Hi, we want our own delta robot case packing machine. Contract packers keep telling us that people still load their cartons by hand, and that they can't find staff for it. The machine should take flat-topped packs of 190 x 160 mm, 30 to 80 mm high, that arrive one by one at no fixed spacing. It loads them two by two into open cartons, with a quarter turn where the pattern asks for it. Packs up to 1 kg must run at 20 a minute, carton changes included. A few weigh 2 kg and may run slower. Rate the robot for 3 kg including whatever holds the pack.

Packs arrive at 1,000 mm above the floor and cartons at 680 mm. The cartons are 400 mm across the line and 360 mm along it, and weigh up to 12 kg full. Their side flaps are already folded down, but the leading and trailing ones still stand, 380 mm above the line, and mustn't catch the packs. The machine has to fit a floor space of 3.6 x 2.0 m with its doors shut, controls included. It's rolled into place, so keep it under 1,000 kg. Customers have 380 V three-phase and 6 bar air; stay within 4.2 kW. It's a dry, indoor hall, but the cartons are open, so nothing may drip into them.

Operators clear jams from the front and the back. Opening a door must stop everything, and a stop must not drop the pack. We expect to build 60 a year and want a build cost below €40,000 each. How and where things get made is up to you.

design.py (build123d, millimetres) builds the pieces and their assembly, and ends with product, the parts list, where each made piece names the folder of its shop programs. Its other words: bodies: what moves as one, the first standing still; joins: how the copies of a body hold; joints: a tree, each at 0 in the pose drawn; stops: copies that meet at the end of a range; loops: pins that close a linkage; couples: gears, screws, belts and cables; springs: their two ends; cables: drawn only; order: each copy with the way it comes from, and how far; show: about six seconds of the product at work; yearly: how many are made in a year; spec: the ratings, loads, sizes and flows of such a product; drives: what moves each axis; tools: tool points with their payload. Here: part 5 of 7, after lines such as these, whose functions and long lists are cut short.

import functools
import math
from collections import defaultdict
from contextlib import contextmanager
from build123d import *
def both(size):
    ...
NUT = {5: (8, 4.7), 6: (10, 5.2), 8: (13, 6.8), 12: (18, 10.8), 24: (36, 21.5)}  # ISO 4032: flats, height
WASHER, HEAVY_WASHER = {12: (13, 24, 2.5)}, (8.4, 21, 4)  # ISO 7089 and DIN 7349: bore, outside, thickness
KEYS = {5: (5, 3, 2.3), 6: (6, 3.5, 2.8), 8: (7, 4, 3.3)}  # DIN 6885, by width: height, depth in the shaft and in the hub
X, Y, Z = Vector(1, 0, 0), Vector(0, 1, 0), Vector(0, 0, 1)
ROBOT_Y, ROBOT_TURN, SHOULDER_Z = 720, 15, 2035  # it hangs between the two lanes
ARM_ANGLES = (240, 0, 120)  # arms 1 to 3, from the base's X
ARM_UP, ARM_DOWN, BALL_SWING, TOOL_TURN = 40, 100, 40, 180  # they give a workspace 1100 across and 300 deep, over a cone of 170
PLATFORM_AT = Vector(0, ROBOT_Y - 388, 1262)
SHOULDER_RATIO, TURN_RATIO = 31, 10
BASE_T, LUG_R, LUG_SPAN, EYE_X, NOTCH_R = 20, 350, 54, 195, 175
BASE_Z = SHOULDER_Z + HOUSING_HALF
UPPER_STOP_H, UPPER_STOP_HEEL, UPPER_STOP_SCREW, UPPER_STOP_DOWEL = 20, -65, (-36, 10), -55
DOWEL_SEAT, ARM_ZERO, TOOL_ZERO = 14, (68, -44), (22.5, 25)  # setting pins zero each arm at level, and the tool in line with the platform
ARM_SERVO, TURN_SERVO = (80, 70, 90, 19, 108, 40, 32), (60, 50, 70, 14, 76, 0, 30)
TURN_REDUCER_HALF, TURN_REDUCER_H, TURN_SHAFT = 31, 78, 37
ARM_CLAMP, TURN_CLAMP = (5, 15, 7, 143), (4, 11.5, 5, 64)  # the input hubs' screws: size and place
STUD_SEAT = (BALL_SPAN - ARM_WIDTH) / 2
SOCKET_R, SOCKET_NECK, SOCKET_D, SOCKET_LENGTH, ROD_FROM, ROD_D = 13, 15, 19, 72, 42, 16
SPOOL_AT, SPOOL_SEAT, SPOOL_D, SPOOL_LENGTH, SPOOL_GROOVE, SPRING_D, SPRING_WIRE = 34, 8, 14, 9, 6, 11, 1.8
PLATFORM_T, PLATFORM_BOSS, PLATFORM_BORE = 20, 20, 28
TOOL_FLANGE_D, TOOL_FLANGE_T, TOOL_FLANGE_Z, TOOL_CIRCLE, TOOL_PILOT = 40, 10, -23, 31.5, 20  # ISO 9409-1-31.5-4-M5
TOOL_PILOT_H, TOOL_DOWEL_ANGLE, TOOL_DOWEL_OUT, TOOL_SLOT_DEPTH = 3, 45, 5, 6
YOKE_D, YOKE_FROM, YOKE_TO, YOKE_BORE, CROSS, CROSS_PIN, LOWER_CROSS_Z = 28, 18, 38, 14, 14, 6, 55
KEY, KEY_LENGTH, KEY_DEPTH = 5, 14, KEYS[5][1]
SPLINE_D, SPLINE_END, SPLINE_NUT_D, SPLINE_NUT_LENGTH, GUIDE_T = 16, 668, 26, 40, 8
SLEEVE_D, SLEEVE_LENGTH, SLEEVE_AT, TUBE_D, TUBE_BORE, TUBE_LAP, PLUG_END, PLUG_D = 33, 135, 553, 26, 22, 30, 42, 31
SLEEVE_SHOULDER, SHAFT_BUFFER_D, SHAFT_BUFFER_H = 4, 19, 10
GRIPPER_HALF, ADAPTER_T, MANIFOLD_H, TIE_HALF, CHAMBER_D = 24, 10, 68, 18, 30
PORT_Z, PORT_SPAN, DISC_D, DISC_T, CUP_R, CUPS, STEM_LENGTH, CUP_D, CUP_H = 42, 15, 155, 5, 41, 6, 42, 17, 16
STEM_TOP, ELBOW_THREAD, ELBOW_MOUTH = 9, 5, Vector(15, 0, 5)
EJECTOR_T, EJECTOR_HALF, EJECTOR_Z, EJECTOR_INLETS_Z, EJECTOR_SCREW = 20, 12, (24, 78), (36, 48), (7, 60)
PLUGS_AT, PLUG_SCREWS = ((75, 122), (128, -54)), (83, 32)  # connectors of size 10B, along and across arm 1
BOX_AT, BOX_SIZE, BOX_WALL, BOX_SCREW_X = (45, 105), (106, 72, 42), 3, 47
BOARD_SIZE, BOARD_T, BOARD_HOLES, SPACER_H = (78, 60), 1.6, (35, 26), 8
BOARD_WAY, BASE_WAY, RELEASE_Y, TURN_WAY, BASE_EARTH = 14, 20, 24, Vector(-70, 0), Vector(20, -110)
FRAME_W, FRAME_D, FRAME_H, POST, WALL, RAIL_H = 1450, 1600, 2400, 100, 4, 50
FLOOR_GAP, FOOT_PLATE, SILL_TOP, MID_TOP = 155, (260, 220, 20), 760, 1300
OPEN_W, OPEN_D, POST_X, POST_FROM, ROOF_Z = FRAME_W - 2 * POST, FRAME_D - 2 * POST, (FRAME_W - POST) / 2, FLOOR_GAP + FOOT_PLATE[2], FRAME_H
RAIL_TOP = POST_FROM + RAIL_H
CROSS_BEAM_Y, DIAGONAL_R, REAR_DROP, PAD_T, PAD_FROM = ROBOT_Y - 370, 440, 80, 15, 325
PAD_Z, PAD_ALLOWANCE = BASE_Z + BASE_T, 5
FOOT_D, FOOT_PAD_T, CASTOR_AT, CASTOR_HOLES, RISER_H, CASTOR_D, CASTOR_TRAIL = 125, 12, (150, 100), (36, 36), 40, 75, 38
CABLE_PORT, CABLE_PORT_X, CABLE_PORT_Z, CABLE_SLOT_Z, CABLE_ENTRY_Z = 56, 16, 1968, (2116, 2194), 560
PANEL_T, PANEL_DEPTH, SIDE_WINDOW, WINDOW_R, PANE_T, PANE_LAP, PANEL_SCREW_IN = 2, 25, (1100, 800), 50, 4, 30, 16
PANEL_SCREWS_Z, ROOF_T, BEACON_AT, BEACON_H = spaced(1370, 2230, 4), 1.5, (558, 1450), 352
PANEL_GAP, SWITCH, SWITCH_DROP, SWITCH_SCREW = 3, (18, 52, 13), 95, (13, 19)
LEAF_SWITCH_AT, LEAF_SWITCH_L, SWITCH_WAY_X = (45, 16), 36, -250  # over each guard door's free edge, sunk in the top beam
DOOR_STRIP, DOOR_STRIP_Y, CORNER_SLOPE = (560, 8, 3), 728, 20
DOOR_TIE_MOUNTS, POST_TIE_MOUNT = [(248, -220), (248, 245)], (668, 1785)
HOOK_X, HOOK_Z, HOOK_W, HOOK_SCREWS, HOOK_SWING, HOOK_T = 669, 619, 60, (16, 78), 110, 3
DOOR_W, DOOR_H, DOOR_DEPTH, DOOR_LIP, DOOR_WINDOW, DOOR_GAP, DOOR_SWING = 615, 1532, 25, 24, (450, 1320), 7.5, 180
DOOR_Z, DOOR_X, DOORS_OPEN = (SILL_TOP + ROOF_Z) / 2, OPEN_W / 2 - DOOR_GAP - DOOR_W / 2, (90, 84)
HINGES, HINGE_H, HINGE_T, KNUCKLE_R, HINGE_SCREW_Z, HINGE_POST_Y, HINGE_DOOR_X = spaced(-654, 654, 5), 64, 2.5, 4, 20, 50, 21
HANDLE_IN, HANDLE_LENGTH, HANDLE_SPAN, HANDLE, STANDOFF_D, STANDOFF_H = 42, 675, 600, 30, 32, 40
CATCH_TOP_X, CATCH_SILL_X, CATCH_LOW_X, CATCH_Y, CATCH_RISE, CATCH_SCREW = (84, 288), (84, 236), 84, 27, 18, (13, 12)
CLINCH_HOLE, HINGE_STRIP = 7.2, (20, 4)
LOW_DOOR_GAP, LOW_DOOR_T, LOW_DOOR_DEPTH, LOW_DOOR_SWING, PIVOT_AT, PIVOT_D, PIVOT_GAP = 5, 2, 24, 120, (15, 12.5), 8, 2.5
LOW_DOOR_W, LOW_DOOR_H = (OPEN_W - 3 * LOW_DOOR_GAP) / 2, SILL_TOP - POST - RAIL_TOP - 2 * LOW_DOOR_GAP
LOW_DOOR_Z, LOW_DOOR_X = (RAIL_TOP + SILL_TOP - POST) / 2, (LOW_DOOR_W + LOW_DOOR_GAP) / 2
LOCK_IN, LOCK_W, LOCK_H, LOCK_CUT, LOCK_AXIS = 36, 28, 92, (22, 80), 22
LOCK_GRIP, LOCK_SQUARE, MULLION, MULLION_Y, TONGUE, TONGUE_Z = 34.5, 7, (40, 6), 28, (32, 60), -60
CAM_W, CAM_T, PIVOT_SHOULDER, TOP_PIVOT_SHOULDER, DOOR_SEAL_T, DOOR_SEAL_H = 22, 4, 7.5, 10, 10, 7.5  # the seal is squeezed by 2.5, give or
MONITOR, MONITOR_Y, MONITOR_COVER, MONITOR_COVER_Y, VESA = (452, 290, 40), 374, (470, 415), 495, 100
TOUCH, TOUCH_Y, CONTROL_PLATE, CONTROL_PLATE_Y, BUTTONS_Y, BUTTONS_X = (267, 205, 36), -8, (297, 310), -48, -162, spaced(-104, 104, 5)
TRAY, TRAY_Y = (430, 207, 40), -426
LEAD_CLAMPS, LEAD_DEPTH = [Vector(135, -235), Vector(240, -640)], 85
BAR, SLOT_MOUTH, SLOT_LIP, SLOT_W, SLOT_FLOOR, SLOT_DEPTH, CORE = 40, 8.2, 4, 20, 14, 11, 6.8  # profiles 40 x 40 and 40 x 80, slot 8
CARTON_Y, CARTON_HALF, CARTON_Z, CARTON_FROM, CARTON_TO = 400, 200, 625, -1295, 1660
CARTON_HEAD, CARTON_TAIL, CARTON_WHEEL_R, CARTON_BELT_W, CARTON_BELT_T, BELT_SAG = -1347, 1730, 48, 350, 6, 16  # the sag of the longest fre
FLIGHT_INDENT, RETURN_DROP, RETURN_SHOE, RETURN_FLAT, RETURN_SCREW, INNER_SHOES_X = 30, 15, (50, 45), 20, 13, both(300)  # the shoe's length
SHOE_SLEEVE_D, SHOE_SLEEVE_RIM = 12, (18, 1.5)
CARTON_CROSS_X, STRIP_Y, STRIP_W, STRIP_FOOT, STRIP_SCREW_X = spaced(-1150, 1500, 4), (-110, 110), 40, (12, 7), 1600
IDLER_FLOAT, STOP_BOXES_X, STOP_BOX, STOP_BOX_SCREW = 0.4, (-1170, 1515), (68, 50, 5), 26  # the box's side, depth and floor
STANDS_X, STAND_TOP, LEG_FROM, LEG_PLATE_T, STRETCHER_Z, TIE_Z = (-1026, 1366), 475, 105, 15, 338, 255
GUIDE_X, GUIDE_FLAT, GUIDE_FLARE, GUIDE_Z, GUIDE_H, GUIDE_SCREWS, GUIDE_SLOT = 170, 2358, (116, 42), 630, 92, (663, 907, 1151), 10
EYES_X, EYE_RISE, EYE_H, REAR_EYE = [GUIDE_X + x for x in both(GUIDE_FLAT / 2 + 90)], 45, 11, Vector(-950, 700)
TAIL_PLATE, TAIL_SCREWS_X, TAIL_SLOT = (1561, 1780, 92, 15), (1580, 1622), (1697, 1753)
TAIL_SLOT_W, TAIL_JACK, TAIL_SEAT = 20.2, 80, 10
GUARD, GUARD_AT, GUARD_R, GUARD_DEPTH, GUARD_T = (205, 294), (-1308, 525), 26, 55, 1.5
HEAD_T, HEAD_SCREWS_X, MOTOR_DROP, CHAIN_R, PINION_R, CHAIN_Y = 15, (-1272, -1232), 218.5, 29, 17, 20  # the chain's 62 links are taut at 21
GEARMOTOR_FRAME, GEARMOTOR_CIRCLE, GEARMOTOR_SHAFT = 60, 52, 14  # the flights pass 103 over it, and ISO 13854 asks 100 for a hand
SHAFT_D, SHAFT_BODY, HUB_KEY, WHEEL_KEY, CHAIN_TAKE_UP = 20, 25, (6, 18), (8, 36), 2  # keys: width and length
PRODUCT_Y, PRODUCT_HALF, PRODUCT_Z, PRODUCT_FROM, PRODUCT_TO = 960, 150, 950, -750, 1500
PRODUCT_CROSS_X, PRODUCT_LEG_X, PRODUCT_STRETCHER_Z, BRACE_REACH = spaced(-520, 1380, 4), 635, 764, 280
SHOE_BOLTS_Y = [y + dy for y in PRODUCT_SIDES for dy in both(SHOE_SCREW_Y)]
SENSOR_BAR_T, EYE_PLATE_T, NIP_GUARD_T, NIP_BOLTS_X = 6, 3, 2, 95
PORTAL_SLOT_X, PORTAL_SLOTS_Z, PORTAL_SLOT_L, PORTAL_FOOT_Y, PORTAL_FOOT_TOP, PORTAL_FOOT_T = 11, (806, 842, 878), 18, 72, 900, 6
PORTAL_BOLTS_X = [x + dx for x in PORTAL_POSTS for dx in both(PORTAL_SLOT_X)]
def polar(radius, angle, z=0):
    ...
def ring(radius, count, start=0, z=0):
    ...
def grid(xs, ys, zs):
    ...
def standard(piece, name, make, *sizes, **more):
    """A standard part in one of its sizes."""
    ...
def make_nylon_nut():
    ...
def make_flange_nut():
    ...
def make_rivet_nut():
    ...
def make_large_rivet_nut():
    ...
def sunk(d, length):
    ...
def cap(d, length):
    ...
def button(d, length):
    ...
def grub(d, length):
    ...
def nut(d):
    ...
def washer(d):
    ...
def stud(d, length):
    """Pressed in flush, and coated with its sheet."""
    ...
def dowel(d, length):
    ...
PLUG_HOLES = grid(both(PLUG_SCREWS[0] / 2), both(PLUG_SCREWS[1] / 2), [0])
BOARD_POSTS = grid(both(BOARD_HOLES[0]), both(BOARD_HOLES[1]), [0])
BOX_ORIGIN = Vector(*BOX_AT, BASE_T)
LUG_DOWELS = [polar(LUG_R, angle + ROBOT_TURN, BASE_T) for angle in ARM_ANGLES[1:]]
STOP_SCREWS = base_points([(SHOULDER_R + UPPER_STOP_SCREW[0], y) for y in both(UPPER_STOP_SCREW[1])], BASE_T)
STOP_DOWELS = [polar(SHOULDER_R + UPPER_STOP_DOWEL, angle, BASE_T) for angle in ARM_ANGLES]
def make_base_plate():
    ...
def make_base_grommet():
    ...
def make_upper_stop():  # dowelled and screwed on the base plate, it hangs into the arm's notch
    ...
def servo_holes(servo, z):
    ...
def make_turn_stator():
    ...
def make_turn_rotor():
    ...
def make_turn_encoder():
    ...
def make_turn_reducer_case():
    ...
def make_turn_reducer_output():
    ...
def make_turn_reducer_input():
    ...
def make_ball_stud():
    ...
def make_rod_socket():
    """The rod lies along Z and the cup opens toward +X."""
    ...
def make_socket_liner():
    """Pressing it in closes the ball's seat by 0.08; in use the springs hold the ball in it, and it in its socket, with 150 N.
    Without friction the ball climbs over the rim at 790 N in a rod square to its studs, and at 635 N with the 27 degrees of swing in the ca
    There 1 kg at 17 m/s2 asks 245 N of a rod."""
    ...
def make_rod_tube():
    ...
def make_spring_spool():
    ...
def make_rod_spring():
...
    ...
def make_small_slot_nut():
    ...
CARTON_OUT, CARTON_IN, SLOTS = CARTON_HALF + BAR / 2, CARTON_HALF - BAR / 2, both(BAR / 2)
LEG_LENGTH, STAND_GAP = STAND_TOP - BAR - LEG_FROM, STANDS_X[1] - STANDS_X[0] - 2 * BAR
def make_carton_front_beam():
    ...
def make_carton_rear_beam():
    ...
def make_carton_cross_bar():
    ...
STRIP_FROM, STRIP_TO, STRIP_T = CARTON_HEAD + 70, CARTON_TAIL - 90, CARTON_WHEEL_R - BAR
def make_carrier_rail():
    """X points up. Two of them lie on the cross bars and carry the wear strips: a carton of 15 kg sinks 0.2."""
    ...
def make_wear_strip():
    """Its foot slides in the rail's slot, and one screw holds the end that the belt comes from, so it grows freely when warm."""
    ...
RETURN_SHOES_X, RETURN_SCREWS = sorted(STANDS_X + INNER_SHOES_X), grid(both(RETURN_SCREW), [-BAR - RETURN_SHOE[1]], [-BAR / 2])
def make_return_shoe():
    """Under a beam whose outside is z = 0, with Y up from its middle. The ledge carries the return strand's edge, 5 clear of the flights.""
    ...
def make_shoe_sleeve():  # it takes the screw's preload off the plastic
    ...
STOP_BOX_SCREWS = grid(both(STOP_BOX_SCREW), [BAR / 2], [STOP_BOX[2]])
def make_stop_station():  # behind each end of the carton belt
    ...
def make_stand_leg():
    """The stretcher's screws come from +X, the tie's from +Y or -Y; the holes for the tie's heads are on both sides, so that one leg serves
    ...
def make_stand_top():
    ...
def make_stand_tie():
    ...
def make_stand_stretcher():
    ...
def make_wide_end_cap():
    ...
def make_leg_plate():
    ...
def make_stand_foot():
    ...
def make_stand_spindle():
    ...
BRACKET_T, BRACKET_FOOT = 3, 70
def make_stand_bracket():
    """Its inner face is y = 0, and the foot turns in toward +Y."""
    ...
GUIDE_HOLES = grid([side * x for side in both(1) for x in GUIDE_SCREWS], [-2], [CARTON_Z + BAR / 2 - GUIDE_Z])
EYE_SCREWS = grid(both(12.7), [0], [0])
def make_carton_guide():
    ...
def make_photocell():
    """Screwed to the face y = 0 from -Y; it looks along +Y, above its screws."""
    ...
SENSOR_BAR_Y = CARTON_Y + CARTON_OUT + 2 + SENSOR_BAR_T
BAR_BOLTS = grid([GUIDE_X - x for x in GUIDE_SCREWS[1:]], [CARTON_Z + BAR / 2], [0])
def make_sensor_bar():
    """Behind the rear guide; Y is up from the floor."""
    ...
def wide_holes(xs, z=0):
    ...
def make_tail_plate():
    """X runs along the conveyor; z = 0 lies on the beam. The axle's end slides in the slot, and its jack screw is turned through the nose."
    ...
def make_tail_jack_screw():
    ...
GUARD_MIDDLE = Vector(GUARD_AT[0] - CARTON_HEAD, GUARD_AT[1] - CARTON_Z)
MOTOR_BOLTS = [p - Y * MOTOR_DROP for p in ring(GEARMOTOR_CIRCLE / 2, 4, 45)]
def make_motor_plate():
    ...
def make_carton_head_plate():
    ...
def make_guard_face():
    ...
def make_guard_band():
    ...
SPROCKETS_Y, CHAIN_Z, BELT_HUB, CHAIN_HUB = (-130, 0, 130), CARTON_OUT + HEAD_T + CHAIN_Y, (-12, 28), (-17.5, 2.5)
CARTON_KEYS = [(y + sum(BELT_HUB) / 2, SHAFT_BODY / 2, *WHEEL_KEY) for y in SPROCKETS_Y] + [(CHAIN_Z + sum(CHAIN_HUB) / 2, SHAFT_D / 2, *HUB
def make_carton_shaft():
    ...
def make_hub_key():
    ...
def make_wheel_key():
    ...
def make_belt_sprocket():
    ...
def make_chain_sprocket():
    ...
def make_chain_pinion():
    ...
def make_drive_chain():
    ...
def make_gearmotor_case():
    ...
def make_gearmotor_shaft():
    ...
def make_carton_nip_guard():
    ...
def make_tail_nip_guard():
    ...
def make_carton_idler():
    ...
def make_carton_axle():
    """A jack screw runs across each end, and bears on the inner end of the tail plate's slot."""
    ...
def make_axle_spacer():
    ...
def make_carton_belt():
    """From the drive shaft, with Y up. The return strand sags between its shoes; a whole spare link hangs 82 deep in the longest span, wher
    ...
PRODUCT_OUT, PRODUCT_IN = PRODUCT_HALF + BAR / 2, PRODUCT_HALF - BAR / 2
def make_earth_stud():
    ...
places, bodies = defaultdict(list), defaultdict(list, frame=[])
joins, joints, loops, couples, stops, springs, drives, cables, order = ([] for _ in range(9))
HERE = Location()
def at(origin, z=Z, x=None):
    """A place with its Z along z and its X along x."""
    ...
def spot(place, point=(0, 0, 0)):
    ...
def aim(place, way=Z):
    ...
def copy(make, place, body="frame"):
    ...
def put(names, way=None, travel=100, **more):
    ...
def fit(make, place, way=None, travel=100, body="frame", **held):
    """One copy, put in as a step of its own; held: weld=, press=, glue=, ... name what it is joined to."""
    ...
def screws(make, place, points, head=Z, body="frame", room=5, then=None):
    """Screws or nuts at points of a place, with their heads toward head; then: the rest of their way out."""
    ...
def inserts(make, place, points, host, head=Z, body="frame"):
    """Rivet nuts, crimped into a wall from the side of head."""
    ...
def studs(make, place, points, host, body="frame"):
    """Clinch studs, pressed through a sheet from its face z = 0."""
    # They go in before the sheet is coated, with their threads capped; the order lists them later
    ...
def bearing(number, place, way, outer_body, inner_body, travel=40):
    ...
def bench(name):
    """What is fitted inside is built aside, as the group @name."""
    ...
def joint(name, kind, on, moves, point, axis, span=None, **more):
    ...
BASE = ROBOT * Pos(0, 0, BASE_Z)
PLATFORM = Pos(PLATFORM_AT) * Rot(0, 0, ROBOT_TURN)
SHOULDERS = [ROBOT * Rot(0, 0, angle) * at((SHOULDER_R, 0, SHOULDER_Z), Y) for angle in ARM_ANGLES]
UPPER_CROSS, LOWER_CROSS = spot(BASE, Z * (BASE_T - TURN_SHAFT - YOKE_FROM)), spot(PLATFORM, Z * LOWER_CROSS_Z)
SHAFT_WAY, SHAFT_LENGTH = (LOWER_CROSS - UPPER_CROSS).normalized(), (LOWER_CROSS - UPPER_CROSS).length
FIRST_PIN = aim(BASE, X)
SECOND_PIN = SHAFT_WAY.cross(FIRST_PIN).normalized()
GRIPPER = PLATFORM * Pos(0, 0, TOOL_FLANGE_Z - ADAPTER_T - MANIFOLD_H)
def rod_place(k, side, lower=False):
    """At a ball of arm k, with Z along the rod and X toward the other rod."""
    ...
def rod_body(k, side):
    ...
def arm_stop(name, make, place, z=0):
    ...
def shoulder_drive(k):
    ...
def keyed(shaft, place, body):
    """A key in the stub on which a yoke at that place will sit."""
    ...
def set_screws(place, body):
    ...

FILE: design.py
def turn_drive():
    top = BASE * Pos(0, 0, BASE_T)
    face = top * Pos(0, 0, TURN_REDUCER_H)
    output, sun = copy(make_turn_reducer_output, top, "turn shaft"), copy(make_turn_reducer_input, top, "turn rotor")
    put([copy(make_turn_reducer_case, top), output, sun], Z, 60)
    screws(cap(5, 30), BASE, servo_holes(TURN_SERVO, 0), -Z)
    stator, shaft = copy(make_turn_stator, face), copy(make_turn_rotor, face, "turn rotor")
    put([stator, shaft, copy(make_turn_encoder, face * Pos(0, 0, TURN_SERVO[4]))], Z, 50)
    joins.append([sun, shaft, "clamp"])
    screws(cap(5, 16), face, servo_holes(TURN_SERVO, 8))
    screws(cap(4, 12), top, [TURN_CLAMP[1:]], Y, "turn rotor")
    joint("tool turn", "hinge", "frame", "turn shaft", spot(top), Z, [-TOOL_TURN, TOOL_TURN])  # as far as the vacuum tubes' loops follow
    joint("turn motor", "hinge", "frame", "turn rotor", spot(face), Z)
    couples.append({"follows": "turn motor", "drive": "tool turn", "ratio": TURN_RATIO, "between": [sun, output], "unit": True})
    drives.append({"joint": "tool turn", "by": [stator, shaft], "rated": 12, "peak": 36, "speed": 1800, "brake": False})

def base_fittings():
    for point in LUG_DOWELS + STOP_DOWELS:
        fit(dowel(8, 24), BASE * Pos(point - Z * DOWEL_SEAT), Z, 30, press="Base plate-1")
    for n, shoulder in enumerate(SHOULDERS, 1):
        put(arm_stop(f"upper stop {n}", make_upper_stop, shoulder), Z, 60)
    screws(cap(8, 35), BASE * Pos(0, 0, UPPER_STOP_H), STOP_SCREWS)
    screws(make_eye_bolt, BASE * Rot(0, 0, -ROBOT_TURN), grid(both(EYE_X), [0], [BASE_T]))
    for u, v in PLUGS_AT:
        place = BASE * Rot(0, 0, ARM_ANGLES[0]) * Pos(u, v, BASE_T)
        put([copy(make_base_socket, place), copy(make_base_plug, place * Pos(0, 0, 29))], Z)
        screws(cap(4, 12), place, [p + Z * 4 for p in PLUG_HOLES])
    box = BASE * Pos(BOX_ORIGIN)
    for way in (BOX_ORIGIN, TURN_WAY + Z * BASE_T):
        fit(make_base_grommet, BASE * Pos(way), Z, 30, press="Base plate-1")
    screws(make_earth_screw, BASE, [BASE_EARTH], -Z)
    screws(make_release_button, box, [(0, RELEASE_Y, -BASE_T)], -Z)
    screws(make_board_spacer, box, BOARD_POSTS)
    fit(make_brake_board, box * Pos(0, 0, SPACER_H), Z)
    screws(cap(3, 6), box, [p + Z * (SPACER_H + BOARD_T) for p in BOARD_POSTS])
    fit(make_brake_box, box, Z)
    screws(cap(4, 50), box, grid(both(BOX_SCREW_X), [0], [BOX_SIZE[2]]))


def robot_head():
    with bench("robot head") as head:
        fit(make_base_plate, BASE)
        turn_drive()
        for k in range(3):
            shoulder_drive(k)
        base_fittings()
    return head


def elbow_place(stem):
    return GRIPPER * at(stem + Z * STEM_TOP, Z, stem.normalized())


def gripper():
    body, adapter = "spindle", PLATFORM * Pos(0, 0, TOOL_FLANGE_Z - ADAPTER_T)
    fit(make_gripper_adapter, adapter, -Z, 30, body)
    screws(cap(5, 12), adapter, ring(TOOL_CIRCLE / 2, 4, 0, 5.5), -Z, body)
    fit(make_manifold, GRIPPER, -Z, 30, body)
    fit(standard("Manifold seal", f"ORING {SEAL_BORE}x{SEAL_CORD}", make_o_ring, SEAL_BORE), GRIPPER * Pos(0, 0, SEAL_GROOVE / 2), -Z, 20, body)
    disc = GRIPPER * Pos(0, 0, -DISC_T)
    fit(make_cup_disc, disc, -Z, 30, body)
    screws(cap(5, 80), disc, TIES, -Z, body)
    for point, out in PORTS:
        screws(make_air_fitting, GRIPPER, [point], out, body)
    for point, stem in zip(ring(CUP_R, CUPS), [fit(make_cup_stem, disc * Pos(p), -Z, 30, body) for p in ring(CUP_R, CUPS)]):
        fit(make_suction_cup, disc * Pos(point - Z * STEM_LENGTH), -Z, 20, body, snap=stem)
        put(copy(standard("Thin nut M6", "ISO4035 M6", make_stem_nut), GRIPPER * Pos(point), body), path=[Z * 12, aim(GRIPPER, point) * 3])
        put(copy(make_cup_elbow, elbow_place(point), body), path=[Z * 8, aim(GRIPPER, point) * 3])
    fit(make_ejector, GRIPPER, aim(GRIPPER, -X), 30, body)
    screws(cap(4, 30), GRIPPER, [p - X * EJECTOR_T for p in EJECTOR_SCREWS], -X, body)
    screws(make_air_fitting, GRIPPER, EJECTOR_INLETS, -Y, body)


def platform_unit():
    with bench("platform") as group:
        star = fit(make_platform, PLATFORM, body="platform")
        rings = [bearing(7002, PLATFORM * Pos(0, 0, -PLATFORM_T / 2), -Z, "platform", "spindle")]
        fit(make_bearing_spacer, PLATFORM, Z, 30, "spindle")
        rings.append(bearing(7002, PLATFORM * Pos(0, 0, BEARING_GAP / 2), Z, "platform", "spindle"))
        with bench("spindle") as pinned:
            spindle = fit(make_spindle, PLATFORM, body="spindle")
            fit(dowel(5, 12), PLATFORM * Pos(polar(TOOL_CIRCLE / 2, TOOL_DOWEL_ANGLE, TOOL_FLANGE_Z - TOOL_DOWEL_OUT)), -Z, 20, "spindle", press=spindle)
        put(pinned, -Z, 60)
        joins.extend(pair for outer, inner in rings for pair in ([outer, star, "press"], [inner, spindle, "press"]))
        fit(make_locknut, PLATFORM * Pos(0, 0, PLATFORM_T / 2), Z, 40, "spindle")
        keyed(spindle, at(LOWER_CROSS, -Z, FIRST_PIN), "spindle")
        for point, way in PLATFORM_STUDS:
            fit(make_ball_stud, PLATFORM * at(point - way * STUD_SEAT, way), -aim(PLATFORM, way), 25, "platform")
        gripper()
    return group


def telescope():
    """Both universal joints lie in phase, so that the tool turns evenly."""
    upper, lower = at(UPPER_CROSS, SHAFT_WAY, SECOND_PIN), at(LOWER_CROSS, -SHAFT_WAY, SECOND_PIN)
    top, bottom = at(UPPER_CROSS, Z, FIRST_PIN), at(LOWER_CROSS, -Z, FIRST_PIN)
    floor, ceiling = PLUG_END + SHAFT_BUFFER_H, SLEEVE_AT + SLEEVE_ROOM
    with bench("telescope") as group:
        sleeve = fit(make_nut_sleeve, lower * Pos(0, 0, SLEEVE_AT), body="shaft tube")
        spline_nut, shaft = copy(make_spline_nut, lower * Pos(0, 0, SLEEVE_AT + SLEEVE_LENGTH - SPLINE_NUT_LENGTH), "shaft tube"), copy(make_spline_shaft, upper, "spline")
        put([spline_nut, shaft], -SHAFT_WAY, SPLINE_END)
        joins.append([spline_nut, sleeve, "glue"])
        disc = fit(make_guide_disc, upper * Pos(0, 0, SPLINE_END), SHAFT_WAY, 30, "spline")
        screws(sunk(6, 20), upper, [Z * (SPLINE_END + GUIDE_T)], Z, "spline")
        tube = fit(make_shaft_tube, lower * Pos(0, 0, PLUG_END), SHAFT_WAY, 450, "shaft tube", glue=sleeve)
        with bench("tube plug") as end:
            plug = fit(make_tube_plug, lower, body="shaft tube", glue=tube)
            buffer = fit(make_shaft_buffer, lower * Pos(0, 0, PLUG_END), -SHAFT_WAY, 40, "shaft tube", glue=plug)
        put(end, SHAFT_WAY, 50)
        for stub, place, body, far, far_body, middle, way in ((shaft, upper, "spline", top, "turn shaft", "upper cross", -SHAFT_WAY), (plug, lower, "shaft tube", bottom, "spindle", "lower cross", SHAFT_WAY)):
            keyed(stub, place, body)
            put([copy(make_yoke, place, body), copy(make_cross, at(spot(place), FIRST_PIN.cross(SECOND_PIN), FIRST_PIN), middle), copy(make_yoke, far, far_body)], way, 40)
            set_screws(place, body)
    put(group, -Z, 60)
    set_screws(top, "turn shaft")
    put(platform_unit(), -Z, 60)
    set_screws(bottom, "spindle")
    joint("upper cross pin", "hinge", "turn shaft", "upper cross", UPPER_CROSS, FIRST_PIN)
    joint("spline pin", "hinge", "upper cross", "spline", UPPER_CROSS, SECOND_PIN)
    # It spans 728 to 1312 from cross to cross. Arms and rods hanging straight need 1308, so nothing pulls on its bonds and set screws, also with the brakes released.
    # Upward the controller keeps the platform under 1290; an overrun ends on the pad, which bears through the plug's floor and the yokes' shoulders.
    free = SHAFT_LENGTH - SPLINE_END - GUIDE_T
    joint("telescope", "slide", "spline", "shaft tube", spot(lower, Z * (SLEEVE_AT + SLEEVE_LENGTH - SPLINE_NUT_LENGTH / 2)), SHAFT_WAY, [floor - free, ceiling - free - GUIDE_T])
    stops.extend({"joint": "telescope", "at": end, "between": [disc, other]} for end, other in zip(joints[-1]["range"], (buffer, sleeve)))
    joint("lower cross pin", "hinge", "shaft tube", "lower cross", LOWER_CROSS, SECOND_PIN)
    joint("spindle", "hinge", "platform", "spindle", PLATFORM_AT, Z)
    loops.extend({"between": ["lower cross", "spindle"], "at": LOWER_CROSS + FIRST_PIN * ear, "axis": FIRST_PIN} for ear in both(YOKE_D / 2 - 3))


def rod_pairs():
    for k in range(3):
        across = aim(SHOULDERS[k])
        for side in both(1):
            body, ends = rod_body(k, side), [rod_place(k, side, lower) for lower in (False, True)]
            with bench(body) as group:
                tube = fit(make_rod_tube, ends[0] * Pos(0, 0, ROD_FROM), body=body)
                for end in ends:
                    socket = fit(make_rod_socket, end, -aim(end), 50, body, glue=tube)
                    fit(make_socket_liner, end * at((0, 0, 0), X), aim(end, X), 25, body, press=socket)
                    for face in both(1):
                        fit(make_spring_spool, end * at((0, face * SPOOL_SEAT, SPOOL_AT), Y * face), aim(end, Y * face), 20, body)
                        screws(button(4, 16), end, [(0, face * (SPOOL_SEAT + SPOOL_LENGTH), SPOOL_AT)], Y * face, body)
            put(group, -aim(ends[0], X), 30)
            joint(f"elbow {body[4:]}", "ball", f"arm {k + 1}", body, spot(ends[0]), across, [-BALL_SWING, BALL_SWING])
            if (k, side) == (0, -1):
                joint("wrist 1a", "ball", body, "platform", spot(ends[1]), across, [-BALL_SWING, BALL_SWING])
            else:
                loops.append({"between": [body, "platform"], "type": "ball", "at": spot(ends[1]), "axis": across})
        for lower in (False, True):
            normal = aim(rod_place(k, 1, lower), Y)
            for face in both(1):
                a, b = (spot(rod_place(k, side, lower), Z * SPOOL_AT) + normal * (face * (SPOOL_SEAT + SPOOL_GROOVE)) for side in both(1))
                name = fit(make_rod_spring, at((a + b) / 2, across, normal.cross(across)), normal.cross(across), 20, rod_body(k, -1))
                springs.append({"copy": name, "from": [rod_body(k, -1), a], "to": [rod_body(k, 1), b]})


# ---------------------------------------------------------------- Frame, panels and doors
REAR = Pos(0, FRAME_D, 0) * Rot(0, 0, 180)  # takes the front's places to the rear
HANGERS = [Pos(0, ROBOT_Y, 0) * Rot(0, 0, angle + 2 * ROBOT_TURN) for angle in ARM_ANGLES]
FRAME = {}


def welded_frame():
    """MIG-welded in a jig. The robot's three pads are then faced, drilled and reamed in one set-up, and masked when the frame is powder-coated."""
    for side, makes in ((HERE, (make_front_left_post, make_front_right_post)), (REAR, (make_rear_right_post, make_rear_left_post))):
        with bench("front wall" if side is HERE else "rear wall") as wall:
            pair = [fit(makes[0], side * Pos(-POST_X, POST / 2, 0))]
            rail = fit(make_bottom_rail, side * Pos(0, POST / 2, POST_FROM + RAIL_H / 2), aim(side, X), weld=pair)
            beam = fit(make_front_sill if side is HERE else make_rear_sill, side * Pos(0, POST / 2, SILL_TOP - POST / 2), aim(side, X), weld=pair)
            fit(make_mullion, side * Pos(0, MULLION_Y, RAIL_TOP), -aim(side, Y), weld=[rail, beam])
            top = fit(make_top_beam, side * Pos(0, POST / 2, FRAME_H - POST / 2), aim(side, X), weld=pair)
            pair.append(fit(makes[1], side * Pos(POST_X, POST / 2, 0), aim(side, X), weld=[rail, beam, top]))
            for hand, upright in zip(both(1), pair):
                place = at((hand * POST_X, POST / 2, FLOOR_GAP + FOOT_PLATE[2] * (hand > 0)), Z * -hand, X * -hand)
                fit(make_foot_plate, side * place, -Z, weld=[upright, rail])
        put(wall, None if side is HERE else Y, 200)
        FRAME["front" if side is HERE else "rear"] = dict(posts=pair, rail=rail, sill=beam, top=top)
        if side is HERE:
            members = [[fit(make, Pos(hand * POST_X, FRAME_D / 2, z), Y, weld=upright) for make, z in ((make_side_rail, POST_FROM + RAIL_H / 2), (make_side_beam, MID_TOP - POST / 2), (make_side_top_beam, FRAME_H - POST / 2))] for hand, upright in zip(both(1), pair)]
    joins.extend([member, upright, "weld"] for row, upright in zip(members, pair[::-1]) for member in row)
    FRAME["sides"] = members
    for hand, row in zip(both(1), members):
        inserts(make_large_rivet_nut, HERE, grid([hand * POST_X], SHOE_BOLTS_Y, [RAIL_TOP]), row[0])
    inserts(make_rivet_nut, HERE, grid(PORTAL_BOLTS_X, [PORTAL_FOOT_Y], [SILL_TOP]), FRAME["front"]["sill"])
    cross = fit(make_cross_beam, Pos(0, CROSS_BEAM_Y, FRAME_H - POST / 2), Z, 150, weld=[row[2] for row in members])
    drop = fit(make_front_drop_post, Pos(0, CROSS_BEAM_Y, PAD_Z + PAD_T), -Z, weld=cross)
    fit(make_front_pad, HANGERS[0] * Pos(0, 0, PAD_Z), -Z, weld=drop)
    for hanger, up, row in ((HANGERS[1], 1, members[1]), (HANGERS[2], -1, members[0])):
        diagonal = fit(make_diagonal_beam, hanger * at((DIAGONAL_R, 0, FRAME_H - REAR_DROP / 2), Z * up), Z, 150, weld=[row[2], top])
        drop = fit(make_rear_drop_post, hanger * Pos(DIAGONAL_R, 0, PAD_Z + PAD_T), -Z, weld=diagonal)
        pad = fit(make_rear_pad, hanger * Pos(0, 0, PAD_Z), -Z, weld=drop)
        fit(make_hanger_gusset, hanger * at((DIAGONAL_R - REAR_DROP / 2, 4, PAD_Z + PAD_T), -Y), -aim(hanger, X), weld=[drop, pad])


def feet():
    for side in (HERE, REAR):
        for hand in both(1):
            corner = side * Pos(hand * POST_X, POST / 2, 0)
            with bench(f"foot {len(places['Levelling foot']) + 1}") as foot:
                put([copy(make_levelling_foot, corner), copy(make_foot_pad, corner)])
                fit(make_foot_locknut, corner * Pos(0, 0, FLOOR_GAP - 12), Z, 80)
            put(foot, -Z, 60)
            castor = corner * at((-hand * CASTOR_AT[0], CASTOR_AT[1], FLOOR_GAP - RISER_H), Z, X * -hand)
            fit(make_castor_riser, castor, -Z, 50)
            wheel = f"castor wheel {len(places['Castor wheel']) + 1}"
            put([copy(make_castor_fork, castor), copy(make_castor_axle, castor * Pos(CASTOR_AXLE)), copy(make_castor_wheel, castor * Pos(CASTOR_AXLE), wheel)], -Z, 50)
            joint(wheel, "hinge", "frame", wheel, spot(castor, CASTOR_AXLE), aim(castor, Y))  # the fork also swivels under its plate
            screws(cap(8, 60), castor, [p - Z * 5 for p in CASTOR_BOLTS], -Z)


def hang_robot():
    put(robot_head(), path=[[0, 0, -450], [0, -1600, 0]])
    for hanger, length in zip(HANGERS, (35, 55, 55)):
        screws(washer(12), hanger, [p + Z * BASE_Z for p in PAD_BOLTS], -Z)
        screws(cap(12, length), hanger, [p + Z * (BASE_Z - WASHER[12][2]) for p in PAD_BOLTS], -Z)
    for hanger in HANGERS[1:]:
        screws(standard("Nylon nut M12", "ISO7040 M12", make_nylon_nut), hanger, [p + Z * (PAD_Z + PAD_T) for p in PAD_BOLTS])


def on_studs(make, place, holes, thickness, sheet, body="frame", length=12):
    """A piece on the inside of a sheet whose outside is z = 0, held by clinch studs and nuts."""
    studs(stud(4, length), place, holes, sheet, body)
    fit(make, place * Pos(0, 0, PANEL_T), aim(place), 60, body)
    screws(make_flange_nut, place, [p + Z * (PANEL_T + thickness) for p in holes], Z, body)


def panels():
    # Under the side beams the frame is open for the belts; the line's own tunnels and fence close it
    for hand in both(1):
        place = at((hand * FRAME_W / 2, FRAME_D / 2, SIDE_PANEL_Z), X * -hand, Y * -hand)
        with bench(f"side panel {hand}") as group:
            on_studs(make_side_pane, place, SIDE_PANE_SCREWS, PANE_T, fit(make_side_panel, place))
        put(group, X * hand)
        for end in both(1):
            put([copy(make_panel_shim, place * at(p, X * end)) for p in grid([end * SIDE_PANEL_W / 2], SIDE_PANEL_SCREWS, [PANEL_SCREW_IN])], aim(place), 30)
            screws(button(4, 10), place, grid([end * (SIDE_PANEL_W / 2 - PANEL_T)], SIDE_PANEL_SCREWS, [PANEL_SCREW_IN]), X * -end)
    roof = Pos(0, FRAME_D / 2, FRAME_H)
    foot = roof * Pos(BEACON_FOOT + Z * ROOF_T)
    with bench("roof") as group:
        fit(make_roof, roof)
        put([copy(make_beacon_pole, foot), copy(make_beacon_lens, foot * Pos(0, 0, BEACON_H - 68)), copy(make_beacon_cap, foot * Pos(0, 0, BEACON_H - 36))], Z)
        screws(button(5, 12), foot, [p + Z * 4 for p in BEACON_SCREWS])
        screws(nut(5), foot, [p - Z * ROOF_T for p in BEACON_SCREWS], -Z)
    put(group, Z)
    screws(button(4, 8), roof, [p + Z * ROOF_T for p in ROOF_SCREWS])
    for hand, upright in zip(both(1), FRAME["rear"]["posts"]):
        fit(make_port_grommet if hand < 0 else make_blind_grommet, REAR * at((hand * (POST_X - CABLE_PORT_X), POST, CABLE_PORT_Z), Y), -Y, 20, snap=upright)
    fit(make_tie_mount, at((POST_TIE_MOUNT[0], FRAME_D - POST, POST_TIE_MOUNT[1]), -Y), -Y, 20, glue=FRAME["rear"]["posts"][0])
    hook = Pos(HOOK_X, 0, HOOK_Z)
    fit(make_pendant_hook, hook, -Y)
    screws(button(4, 8), hook, [p - Y * HOOK_T for p in HOOK_HOLES], -Y)


def catch(side, x, z, up):
    place = side * at((x, CATCH_Y, z), Z * up, X * up)
    name = fit(make_door_catch, place, Z * up, 30)
    screws(button(4, 8), place, CATCH_HOLES, room=30)
    return name


def controls(door, leaf, body):
    inward = aim(door)
    fit(make_keyboard_tray, door * at((0, TRAY_Y, PANEL_T + TRAY[2]), -Z), inward, 50, body, weld=leaf)
    monitor = door * Pos(0, MONITOR_Y, PANEL_T)
    fit(make_monitor, monitor, inward, 50, body)
    on_studs(make_monitor_cover, door * Pos(0, MONITOR_COVER_Y, 0), COVER_SCREWS, PANEL_T, leaf, body)
    screws(button(4, 8), monitor, [p + Z * (MONITOR[2] + PANEL_T) for p in VESA_HOLES], Z, body)
    studs(stud(4, 12), door, LEAD_CLAMPS, leaf, body)
    for point in LEAD_CLAMPS:
        fit(make_lead_clamp, door * Pos(point + Z * PANEL_T), inward, 30, body)
    for point in DOOR_TIE_MOUNTS:
        fit(make_tie_mount, door * Pos(*point, PANEL_T), inward, 40, body, glue=leaf)
    outside = door * Pos(0, 0, -PANEL_T)
    fit(make_control_plate, outside * Pos(0, CONTROL_PLATE_Y, 0), -inward, 30, body)
    screws(button(4, 10), outside, [p + Y * CONTROL_PLATE_Y for p in CONTROL_SCREWS], -Z, body)
    screws(make_flange_nut, door, [p + Vector(0, CONTROL_PLATE_Y, PANEL_T) for p in CONTROL_SCREWS], Z, body)
    fit(make_touch_screen, outside * Pos(0, TOUCH_Y, 0), -inward, 60, body)
    screws(button(4, 12), outside, [p + Vector(0, TOUCH_Y, -5) for p in TOUCH_SCREWS], -Z, body)
    screws(make_flange_nut, door, [p + Y * TOUCH_Y for p in TOUCH_SCREWS], Z, body)
    for x in BUTTONS_X:
        fit(make_stop_button if x == BUTTONS_X[0] else make_panel_button, outside * Pos(x, BUTTONS_Y, 0), -inward, 60, body)
    screws(make_button_nut, outside, grid(BUTTONS_X, [BUTTONS_Y], [PANEL_T]), Z, body, 40)


def close_corners(door, width, height, leaf, body):
    corners = [copy(make_door_corner, door * Pos(x * (width - CORNER_W) / 2, y * (height - CORNER_W) / 2, 0) * Rot(0, 0, 90 * k), body) for k, (x, y) in enumerate(((1, 1), (-1, 1), (-1, -1), (1, -1)))]
    put(corners, aim(door), 30)
    joins.extend([corner, leaf, "weld"] for corner in corners)


DOORS = {}

def guard_door(body, make, side, hand, angle):
    """hand: 1 for the door on the left, seen from outside."""
    pin = side * at((-hand * (OPEN_W / 2 - KNUCKLE_R), -KNUCKLE_R, DOOR_Z), Z * hand, X * hand)
    opened = pin * Rot(0, 0, -angle)
    door = DOORS[body] = opened * pin.inverse() * side * at((-hand * DOOR_X, 0, DOOR_Z), Y, -X)
    inward = aim(door)
    screws(make_frame_switch, side, [(-hand * LEAF_SWITCH_AT[0], LEAF_SWITCH_AT[1], ROOF_Z)], -Z, room=LEAF_SWITCH_L)
    catches = [catch(side, -hand * x, z, up) for xs, z, up in ((CATCH_TOP_X, ROOF_Z, -1), (CATCH_SILL_X, SILL_TOP, 1)) for x in xs]
    with bench(body) as group:
        leaf = fit(make, door, body=body)
        close_corners(door, DOOR_W, DOOR_H, leaf, body)
        fit(make_hinge_strip, door * at((hand * HINGE_LINE, 0, DOOR_DEPTH - PANEL_T - HINGE_STRIP[1] / 2), Z, X * hand), aim(door, X * -hand), 40, body, weld=leaf)
        strikes = [fit(make_catch_strike, door * Pos(p + Z * PANEL_T), inward, 30, body, press=leaf) for p in strike_points(hand)]
        if make is make_control_door:
            controls(door, leaf, body)
        else:
            on_studs(make_door_pane, door, DOOR_PANE_SCREWS, PANE_T, leaf, body)
        for y in both(DOOR_STRIP_Y):
            fit(make_door_strip, door * Pos(0, y, PANEL_T), inward, 40, body, glue=leaf)
        screws(make_door_tag, door, [tag_point(hand)], Y, body)
        screws(make_tag_nut, door, [tag_point(hand) - Y * PANEL_T], -Y, body, -8, inward * 40)
        if side is HERE:
            switch = door * at(switch_point(hand), Z, X * hand)
            fit(make_door_switch if hand > 0 else make_door_magnet, switch, inward, 30, body)
            screws(button(4, 20), switch, [p + Z * SWITCH[2] for p in SWITCH_SCREWS], Z, body)
            put([copy(make_flange_nut, switch * at(p - Z * PANEL_T, -Z), body) for p in SWITCH_SCREWS], path=[inward * -7, aim(switch, X) * 30, inward * 100])
            if hand > 0:
                fit(make_tie_mount, switch * Pos(DOOR_LIP - 10, -SWITCH[1], 0), inward, 20, body, glue=leaf)
        for point in handle_points(hand):
            fit(make_handle_standoff, door * Pos(point - Z * STANDOFF_H), -inward, 30, body)
        handle = door * Pos(handle_points(hand)[0].X, 0, -STANDOFF_H - HANDLE / 2)
        with bench(f"{body} handle") as grip:
            bar = fit(make_handle_bar, handle, body=body)
            inserts(make_rivet_nut, handle, HANDLE_NUTS, bar, Z, body)
        put(grip, -inward, 30)
        screws(cap(6, 55), door, [p + Z * PANEL_T for p in handle_points(hand)], Z, body)
        for end in both(1):
            fit(make_handle_plug, handle * at((0, end * HANDLE_LENGTH / 2, 0), Y * end), Z * end, 20, body, press=bar)
        for z in HINGES:
            leaves = [copy(make_post_leaf, pin * Pos(0, 0, z)), copy(make_door_leaf, opened * Pos(0, 0, z), body)]
            put(leaves, -aim(opened, X), 60)
            screws(button(4, 10), opened, [p + Z * z for p in DOOR_LEAF_HOLES], Y, body)
    put(group, -aim(side, Y), 150)
    screws(button(4, 8), pin, [p + Z * z for z in HINGES for p in POST_LEAF_HOLES], X, **({"room": 200} if angle else {"then": aim(side, Y) * FRAME_D}))
    joint(body, "hinge", "frame", body, spot(pin), -aim(pin), [-angle, DOOR_SWING - angle], holds_by="hand")  # shut, its four magnets hold it
    stops.append({"joint": body, "at": -angle, "between": [strikes[0], catches[0]]})


def lock(door, point, body):
    place, handle = door * Pos(point), f"{body} lock"
    put([copy(make_lock_case, place, body), copy(make_lock_handle, place * Pos(0, LOCK_AXIS, 0), handle)], -aim(door), 50)
    fit(make_lock_clamp, place * Pos(0, -LOCK_AXIS, 0), aim(door), 30, body)
    screws(button(4, 8), place, [(0, -LOCK_AXIS, 16)], Z, body)
    joint(handle, "hinge", body, handle, spot(place, Y * LOCK_AXIS), aim(door), [0, 90], holds_by="hand")  # the handle folds into its case, where its cylinder locks it
    return handle


def lock_cam(door, point, handle):
    """Fitted once the door hangs, on the handle's square, pointing to the free edge."""
    cam = door * at(point + Vector(0, LOCK_AXIS, LOCK_GRIP), Z, point.normalized())
    fit(make_lock_cam, cam, aim(door), 100, handle)
    screws(button(5, 10), cam, [(0, 0, CAM_T)], Z, handle, 100)


DOORS_BELOW = {}


def lower_doors(side, name):
    """The right door's cam holds it to the mullion, and it holds the left door by its tongue."""
    right = f"{name} right lower door"
    for hand, make, body in ((1, make_lower_left_door, f"{name} left lower door"), (-1, make_lower_right_door, right)):
        door, pivot = side * at((-hand * LOW_DOOR_X, 0, LOW_DOOR_Z), Y, -X), side * Pos(-hand * PIVOT_X, PIVOT_AT[1], 0)
        with bench(body) as group:
            leaf = fit(make, door, body=body)
            close_corners(door, LOW_DOOR_W, LOW_DOOR_H, leaf, body)
            strike = fit(make_lower_strike, door * Pos(low_strike(hand) + Z * LOW_DOOR_T), aim(door), 30, body, weld=leaf)
            if hand > 0:
                fit(make_door_tongue, door * Pos(-LOW_DOOR_W / 2, TONGUE_Z, LOW_DOOR_DEPTH + 1), aim(door), 30, body, weld=leaf)
            else:
                lock(door, LOW_LOCK, body)
            if body in DOOR_EARTHS:
                fit(make_earth_stud, door * Pos(DOOR_EARTHS[body]), aim(door), 30, body, weld=leaf)
                fit(make_door_seal, door * at((0, 0, 0), Z, X * hand), -aim(door), 50, body, glue=leaf)
        DOORS_BELOW[body] = door
        inserts(make_rivet_nut, pivot, [(0, 0, RAIL_TOP)], FRAME[name]["rail"])
        inserts(make_rivet_nut, pivot, [(0, 0, SILL_TOP - POST)], FRAME[name]["sill"], -Z)
        for z in (RAIL_TOP, RAIL_TOP + PIVOT_GAP):
            fit(make_pivot_washer, pivot * Pos(0, 0, z), Z, 20)
        stops.append({"joint": body, "at": 0, "between": [strike, catch(side, -hand * CATCH_LOW_X, RAIL_TOP, 1)]})
        put(group, -aim(side, Y))
        screws(make_door_pivot, pivot, [(0, 0, RAIL_TOP + PIVOT_SHOULDER)], room=60, then=aim(door) * 150)
        screws(make_top_door_pivot, pivot, [(0, 0, SILL_TOP - POST - TOP_PIVOT_SHOULDER)], -Z, room=60, then=aim(door) * 150)
        after = {f"{right} lock": 90, **({right: 90} if hand > 0 else {})}
        joint(body, "hinge", "frame", body, spot(pivot, Z * RAIL_TOP), Z * -hand, [0, HOOK_SWING if body == "front right lower door" else LOW_DOOR_SWING], holds_by="hand", after=after)  # shut, its magnet and the lock hold it
    lock_cam(door, LOW_LOCK, f"{right} lock")


def rear_doors():
    guard_door("rear left door", make_right_door, REAR, -1, 0)
    guard_door("control door", make_control_door, REAR, 1, 0)


def front_doors():
    guard_door("left door", make_left_door, HERE, 1, DOORS_OPEN[0])
    guard_door("right door", make_right_door, HERE, -1, DOORS_OPEN[1])


# ---------------------------------------------------------------- Conveyors and hood
CONVEYOR_EARTHS = [(Vector(-POST_X, CARTON_Y + CARTON_OUT, STRETCHER_Z - BAR / 2), Y), (Vector(-PRODUCT_LEG_X - BAR / 2, PRODUCT_Y - PRODUCT_OUT, STRETCHER_Z), -Y)]
STOP_STATIONS = [at((x, CARTON_Y + CARTON_OUT, CARTON_Z), Y, -X) for x in STOP_BOXES_X]


def barred(make, place, length, way, seats=(), small=()):
    """A profile that comes with its slot nuts: each is (the point on the profile's face, the way out)."""
    with bench(f"{make.piece} {len(places[make.piece]) + 1}".lower()) as group:
        name = fit(make, place)
        nuts = [copy(kind, at(Vector(point) - out * SLOT_LIP, out, aim(place))) for kind, row in ((make_slot_nut, seats), (make_small_slot_nut, small)) for point, out in row]
        if nuts:
            put(nuts, aim(place), length)
    put(group, way)
    return name


def lengthwise(x, y, z):
    """A profile along +x, on edge."""
    return at((x, y, z), X, Z)


def outward(x, y, z, hand):
    """A plate on the side of a conveyor: Z points out of that side, and X along +x."""
    return at((x, y, z), Y * hand, X)


def side_seats(place, points):
    return [(spot(place, (p.X, p.Y, 0)), aim(place)) for p in points]


def bolted(make, place, points, thickness):
    screws(make, place, [(p.X, p.Y, thickness) for p in points])


def guarded(make, place):
    fit(make, place, aim(place), 30)
    bolted(button(8, 12), place, wide_holes([NIP_BOLTS_X]), NIP_GUARD_T)


def belt_wheels(name, drive, idle, belt, y, z, head, tail):
    joint(f"{name} belt", "hinge", "frame", f"{name} shaft", (head, y, z), -Y)
    joint(f"{name} idler", "hinge", "frame", f"{name} idler", (tail, y, z), -Y)
    couples.append({"follows": f"{name} idler", "drive": f"{name} belt", "between": [idle, drive], "belt": belt})


def shaft_key(shaft, place, key, body):
    z, radius, width, _ = key
    fit(make_wheel_key if width == WHEEL_KEY[0] else make_hub_key, place * Pos(radius - KEYS[width][1], 0, z), aim(place, X), 15, body, press=shaft)


def over_key(place, z, radius, width, body):
    height, depth, _ = KEYS[width]
    screws(grub(6, 6), place, [(radius - depth + height + 6, 0, z)], X, body)


def idler_unit(name, make_roller, make_axle, place, width):
    roller = fit(make_roller, place, body=f"{name} idler")
    for end in both(1):
        outer, _ = bearing(6004, place * at((0, 0, end * width / 2), Z * -end), aim(place) * end, f"{name} idler", "frame")
        joins.append([outer, roller, "press"])
    fit(make_axle, place, aim(place), 2 * width)
    return roller


def carton_stand(x):
    toward = 1 if x == STANDS_X[0] else -1
    with bench(f"stand {toward}") as group:
        fit(make_stand_tie, at((x, CARTON_Y - CARTON_IN, TIE_Z), Y))
        for hand in both(1):
            leg = at((x, CARTON_Y + hand * CARTON_HALF, LEG_FROM), Z, X * -toward)
            fit(make_stand_leg, leg, Y * hand)
            screws(cap(8, 50), HERE, grid([x + dx for dx in SLOTS], [CARTON_Y + hand * (CARTON_OUT - SLOT_DEPTH)], [TIE_Z]), Y * hand)
            fit(make_leg_plate, leg * Pos(0, 0, -LEG_PLATE_T), -Z)
            screws(cap(8, 25), leg, grid(SLOTS, [0], [9 - LEG_PLATE_T]), -Z)
            floor = leg * Pos(0, 0, -LEG_FROM)
            with bench(f"stand foot {toward} {hand}") as foot:
                put([copy(make_stand_foot, floor), copy(make_stand_spindle, floor)])
                screws(nut(12), floor, [(0, 0, LEG_FROM - LEG_PLATE_T - NUT[12][1])])
            put(foot, -Z, 50)
        top = at((x, CARTON_Y + CARTON_OUT, STAND_TOP - BAR / 2), -Y)
        bar = barred(make_stand_top, top, 2 * CARTON_OUT, Z, [(p, Z) for p in grid([x + dx for dx in SLOTS], [CARTON_Y + y for y in both(CARTON_OUT - BRACKET_FOOT)], [STAND_TOP])])
        screws(cap(8, 50), HERE, grid([x + dx for dx in SLOTS], [CARTON_Y + y for y in both(CARTON_HALF)], [STAND_TOP - SLOT_DEPTH]))
        for hand in both(1):
            fit(make_wide_end_cap, outward(x, CARTON_Y + hand * CARTON_OUT, STAND_TOP - BAR / 2, hand), Y * hand, 20, press=bar)
            bracket = at((x, CARTON_Y + hand * CARTON_OUT, STAND_TOP), Z, X * -hand)
            fit(make_stand_bracket, bracket, Z)
            screws(button(8, 12), bracket, grid(SLOTS, [BRACKET_FOOT], [BRACKET_T]))
    return group


def carton_beam(make, face, hand):
    rows = ((BAR / 2, [GUIDE_X + p.X for p in GUIDE_HOLES]), (-BAR / 2, [x + dx for x in STANDS_X for dx in SLOTS]))
    seats = [(p, Y * hand) for z, xs in rows for p in grid(xs, [CARTON_Y + hand * CARTON_OUT], [CARTON_Z + z])] + side_seats(face, wide_holes(HEAD_SCREWS_X + TAIL_SCREWS_X))
    eyes = [(p + Vector(x, CARTON_Y - CARTON_OUT, CARTON_Z + BAR / 2), -Y) for x in EYES_X for p in EYE_SCREWS if hand < 0]
    boxes = [pair for box in STOP_STATIONS for pair in side_seats(box, STOP_BOX_SCREWS) if hand > 0]
    nips = [at((x, CARTON_Y + hand * CARTON_IN, CARTON_Z), Y * -hand, X * way) for x, way in ((CARTON_HEAD, 1), (CARTON_TAIL, -1))]
    seats += [pair for nip in nips for pair in side_seats(nip, wide_holes([NIP_BOLTS_X]))]
    seats += [(p, -Z) for p in grid([x + dx for x in RETURN_SHOES_X for dx in both(RETURN_SCREW)], [CARTON_Y + hand * CARTON_HALF], [CARTON_Z - BAR])]
    with bench(f"carton side {hand}") as group:
        barred(make, lengthwise(CARTON_FROM, CARTON_Y + hand * CARTON_HALF, CARTON_Z), CARTON_TO - CARTON_FROM, None, seats, eyes + boxes)
        for guard, nip in zip((make_carton_nip_guard, make_tail_nip_guard), nips):
            guarded(guard, nip)
    put(group, Y if hand > 0 else None)


def carton_bed():
    sides = {hand: outward(0, CARTON_Y + hand * CARTON_OUT, CARTON_Z, hand) for hand in both(1)}
    middle, shaft_body = outward(CARTON_HEAD, CARTON_Y, CARTON_Z, -1), "carton shaft"
    with bench("carton bed") as group:
        carton_beam(make_carton_front_beam, sides[-1], -1)
        for x in CARTON_CROSS_X:
            barred(make_carton_cross_bar, at((x, CARTON_Y - CARTON_IN, CARTON_Z - BAR / 2), Y), 2 * CARTON_IN, Y, small=[((x, CARTON_Y + y, CARTON_Z), Z) for y in STRIP_Y])
        for y in STRIP_Y:
            strip = Pos(0, CARTON_Y + y, CARTON_Z + BAR)
            fit(make_carrier_rail, lengthwise(STRIP_FROM, CARTON_Y + y, CARTON_Z + BAR / 2), Z)
            screws(button(5, 35), strip, grid(CARTON_CROSS_X, [0], [-SLOT_DEPTH]))
            fit(make_wear_strip, strip, X, STRIP_TO - STRIP_FROM + 10)
            screws(sunk(5, 25), strip, [(STRIP_SCREW_X, 0, STRIP_T)])
        with bench("carton drive shaft") as unit:
            shaft = fit(make_carton_shaft, middle, body=shaft_body)
            for y, key in zip(SPROCKETS_Y, CARTON_KEYS):
                shaft_key(shaft, middle, key, shaft_body)
                wheel = fit(make_belt_sprocket, middle * Pos(0, 0, y), -Y, 450, shaft_body)
                over_key(middle, y + 19, *key[1:3], shaft_body)
        put(unit, Y, 500)
        tail = outward(CARTON_TAIL, CARTON_Y, CARTON_Z, -1)
        with bench("carton idler") as unit:
            roller = idler_unit("carton", make_carton_idler, make_carton_axle, tail, CARTON_BELT_W)
            for end in both(1):
                fit(make_axle_spacer, tail * at((0, 0, end * CARTON_BELT_W / 2), Z * end), Y * -end)
        put(unit, Y, 500)
        belt = fit(make_carton_belt, middle, Y, 450)
        carton_beam(make_carton_rear_beam, sides[1], 1)
        for hand in both(1):
            head, way = sides[hand] * Pos(CARTON_HEAD, 0, 0), Y * hand
            screws(cap(8, 50), HERE, grid(CARTON_CROSS_X, [CARTON_Y + hand * (CARTON_OUT - SLOT_DEPTH)], [CARTON_Z - BAR / 2]), way)
            with bench(f"carton head {hand}") as unit:
                holder = fit(make_carton_head_plate if hand > 0 else make_motor_plate, head)
                outer, inner = bearing(6004, head, -way, "frame", shaft_body)
                joins.extend([[outer, holder, "press"], [inner, shaft, "press"]])
            put(unit, way)
            bolted(cap(8, 25), sides[hand], wide_holes(HEAD_SCREWS_X), HEAD_T)
            fit(make_tail_plate, sides[hand], way)
            bolted(button(8, 20), sides[hand], wide_holes(TAIL_SCREWS_X), TAIL_SEAT)
            tip = TAIL_SLOT[0] - math.sqrt((TAIL_SLOT_W / 2) ** 2 - (0.38 * 8) ** 2)
            screws(make_tail_jack_screw, sides[hand], [(tip + TAIL_JACK, 0, TAIL_PLATE[3] / 2)], X, room=TAIL_JACK)
            for x in RETURN_SHOES_X:
                shoe = at((x, CARTON_Y + hand * CARTON_OUT, CARTON_Z), way, X * -hand)
                fit(make_return_shoe, shoe, -Z, 50)
                screws(make_shoe_sleeve, shoe, RETURN_SCREWS, -Y, room=RETURN_SHOE[1])
                screws(cap(8, 55), shoe, [p - Y * SHOE_SLEEVE_RIM[1] for p in RETURN_SCREWS], -Y)
        shaft_key(shaft, middle, CARTON_KEYS[-1], shaft_body)
    belt_wheels("carton", wheel, roller, belt, CARTON_Y, CARTON_Z, CARTON_HEAD, CARTON_TAIL)
    return group


def carton_drive():
    head = outward(CARTON_HEAD, CARTON_Y - CARTON_OUT, CARTON_Z, -1)
    motor = head * Pos(0, -MOTOR_DROP, 0)
    case, shaft = copy(make_gearmotor_case, motor), copy(make_gearmotor_shaft, motor, "carton motor")
    put([case, shaft], Y, 60)
    bolted(cap(5, 25), head, MOTOR_BOLTS, HEAD_T)
    wheels = [fit(make, place * Pos(0, 0, HEAD_T + CHAIN_Y), -Y, 50, body) for make, place, body in ((make_chain_sprocket, head, "carton shaft"), (make_chain_pinion, motor, "carton motor"))]
    over_key(head, HEAD_T + CHAIN_Y - 10, SHAFT_D / 2, HUB_KEY[0], "carton shaft")
    screws(grub(5, 6), motor, [(GEARMOTOR_SHAFT / 2 + KEY - KEY_DEPTH + 6, 0, HEAD_T + CHAIN_Y - 10)], X, "carton motor")
    chain = copy(make_drive_chain, head * Pos(0, 0, HEAD_T + CHAIN_Y) * Rot(0, 0, -90))
    put(chain, in_place="wound")
    with bench("chain guard") as guard:
        rim = fit(make_guard_band, head)
        fit(make_guard_face, head * Pos(0, 0, GUARD_DEPTH), -Y, weld=rim)
    put(guard, -Y)
    for side in both(1):
        screws(button(5, 8), head, [GUARD_MIDDLE + Vector(side * GUARD[0] / 2, -30, HEAD_T / 2)], X * side)
    joint("carton motor", "hinge", "frame", "carton motor", spot(motor), -Y)
    couples.append({"follows": "carton motor", "drive": "carton belt", "between": wheels[::-1], "belt": chain})
    drives.append({"joint": "carton belt", "by": [case, shaft], "rated": 25, "peak": 50, "speed": 420})


def photocell(place, length):
    fit(make_photocell, place, aim(place, -Y))
    screws(button(5, length), place, [p - Y * EYE_PLATE_T for p in EYE_SCREWS], -Y)


def carton_conveyor():
    with bench("carton conveyor") as group:
        put(carton_stand(STANDS_X[0]))
        for n, x in enumerate(STANDS_X):
            if n:
                put(carton_stand(x), X)
            for y in both(CARTON_HALF) if not n else ():
                barred(make_stand_stretcher, lengthwise(x + BAR, CARTON_Y + y, STRETCHER_Z), STAND_GAP, X, small=[CONVEYOR_EARTHS[0]] * (y > 0))
            out = 2 * n - 1
            screws(cap(8, 90), HERE, grid([x + out * (BAR - SLOT_DEPTH)], [CARTON_Y + y for y in both(CARTON_HALF)], [STRETCHER_Z + z for z in SLOTS]), X * out)
        put(carton_bed(), Z, 200)
        for x in EYES_X:
            photocell(Pos(x, CARTON_Y - CARTON_OUT, CARTON_Z + BAR / 2), 12)
        for hand in both(1):
            screws(button(8, 12), HERE, grid([x + dx for x in STANDS_X for dx in SLOTS], [CARTON_Y + hand * (CARTON_OUT + BRACKET_T)], [CARTON_Z - BAR / 2]), Y * hand)
            guide = at((GUIDE_X, CARTON_Y + hand * CARTON_OUT, GUIDE_Z), Z, X * -hand)
            fit(make_carton_guide, guide, Y * hand)
            screws(button(8, 12), guide, GUIDE_HOLES[:4] if hand > 0 else GUIDE_HOLES, -Y)
        bar = outward(0, SENSOR_BAR_Y, 0, -1)
        fit(make_sensor_bar, bar, Y)
        screws(button(8, 16), bar, BAR_BOLTS, -Z)
        photocell(at(spot(bar, REAR_EYE), Z, -X), 8)
        for box in STOP_STATIONS:
            fit(make_stop_station, box, Y)
            screws(button(5, 12), box, STOP_BOX_SCREWS, room=STOP_BOX[1])
        carton_drive()
    put(group, path=[[0, 0, 245], [-2700, 0, 0]])
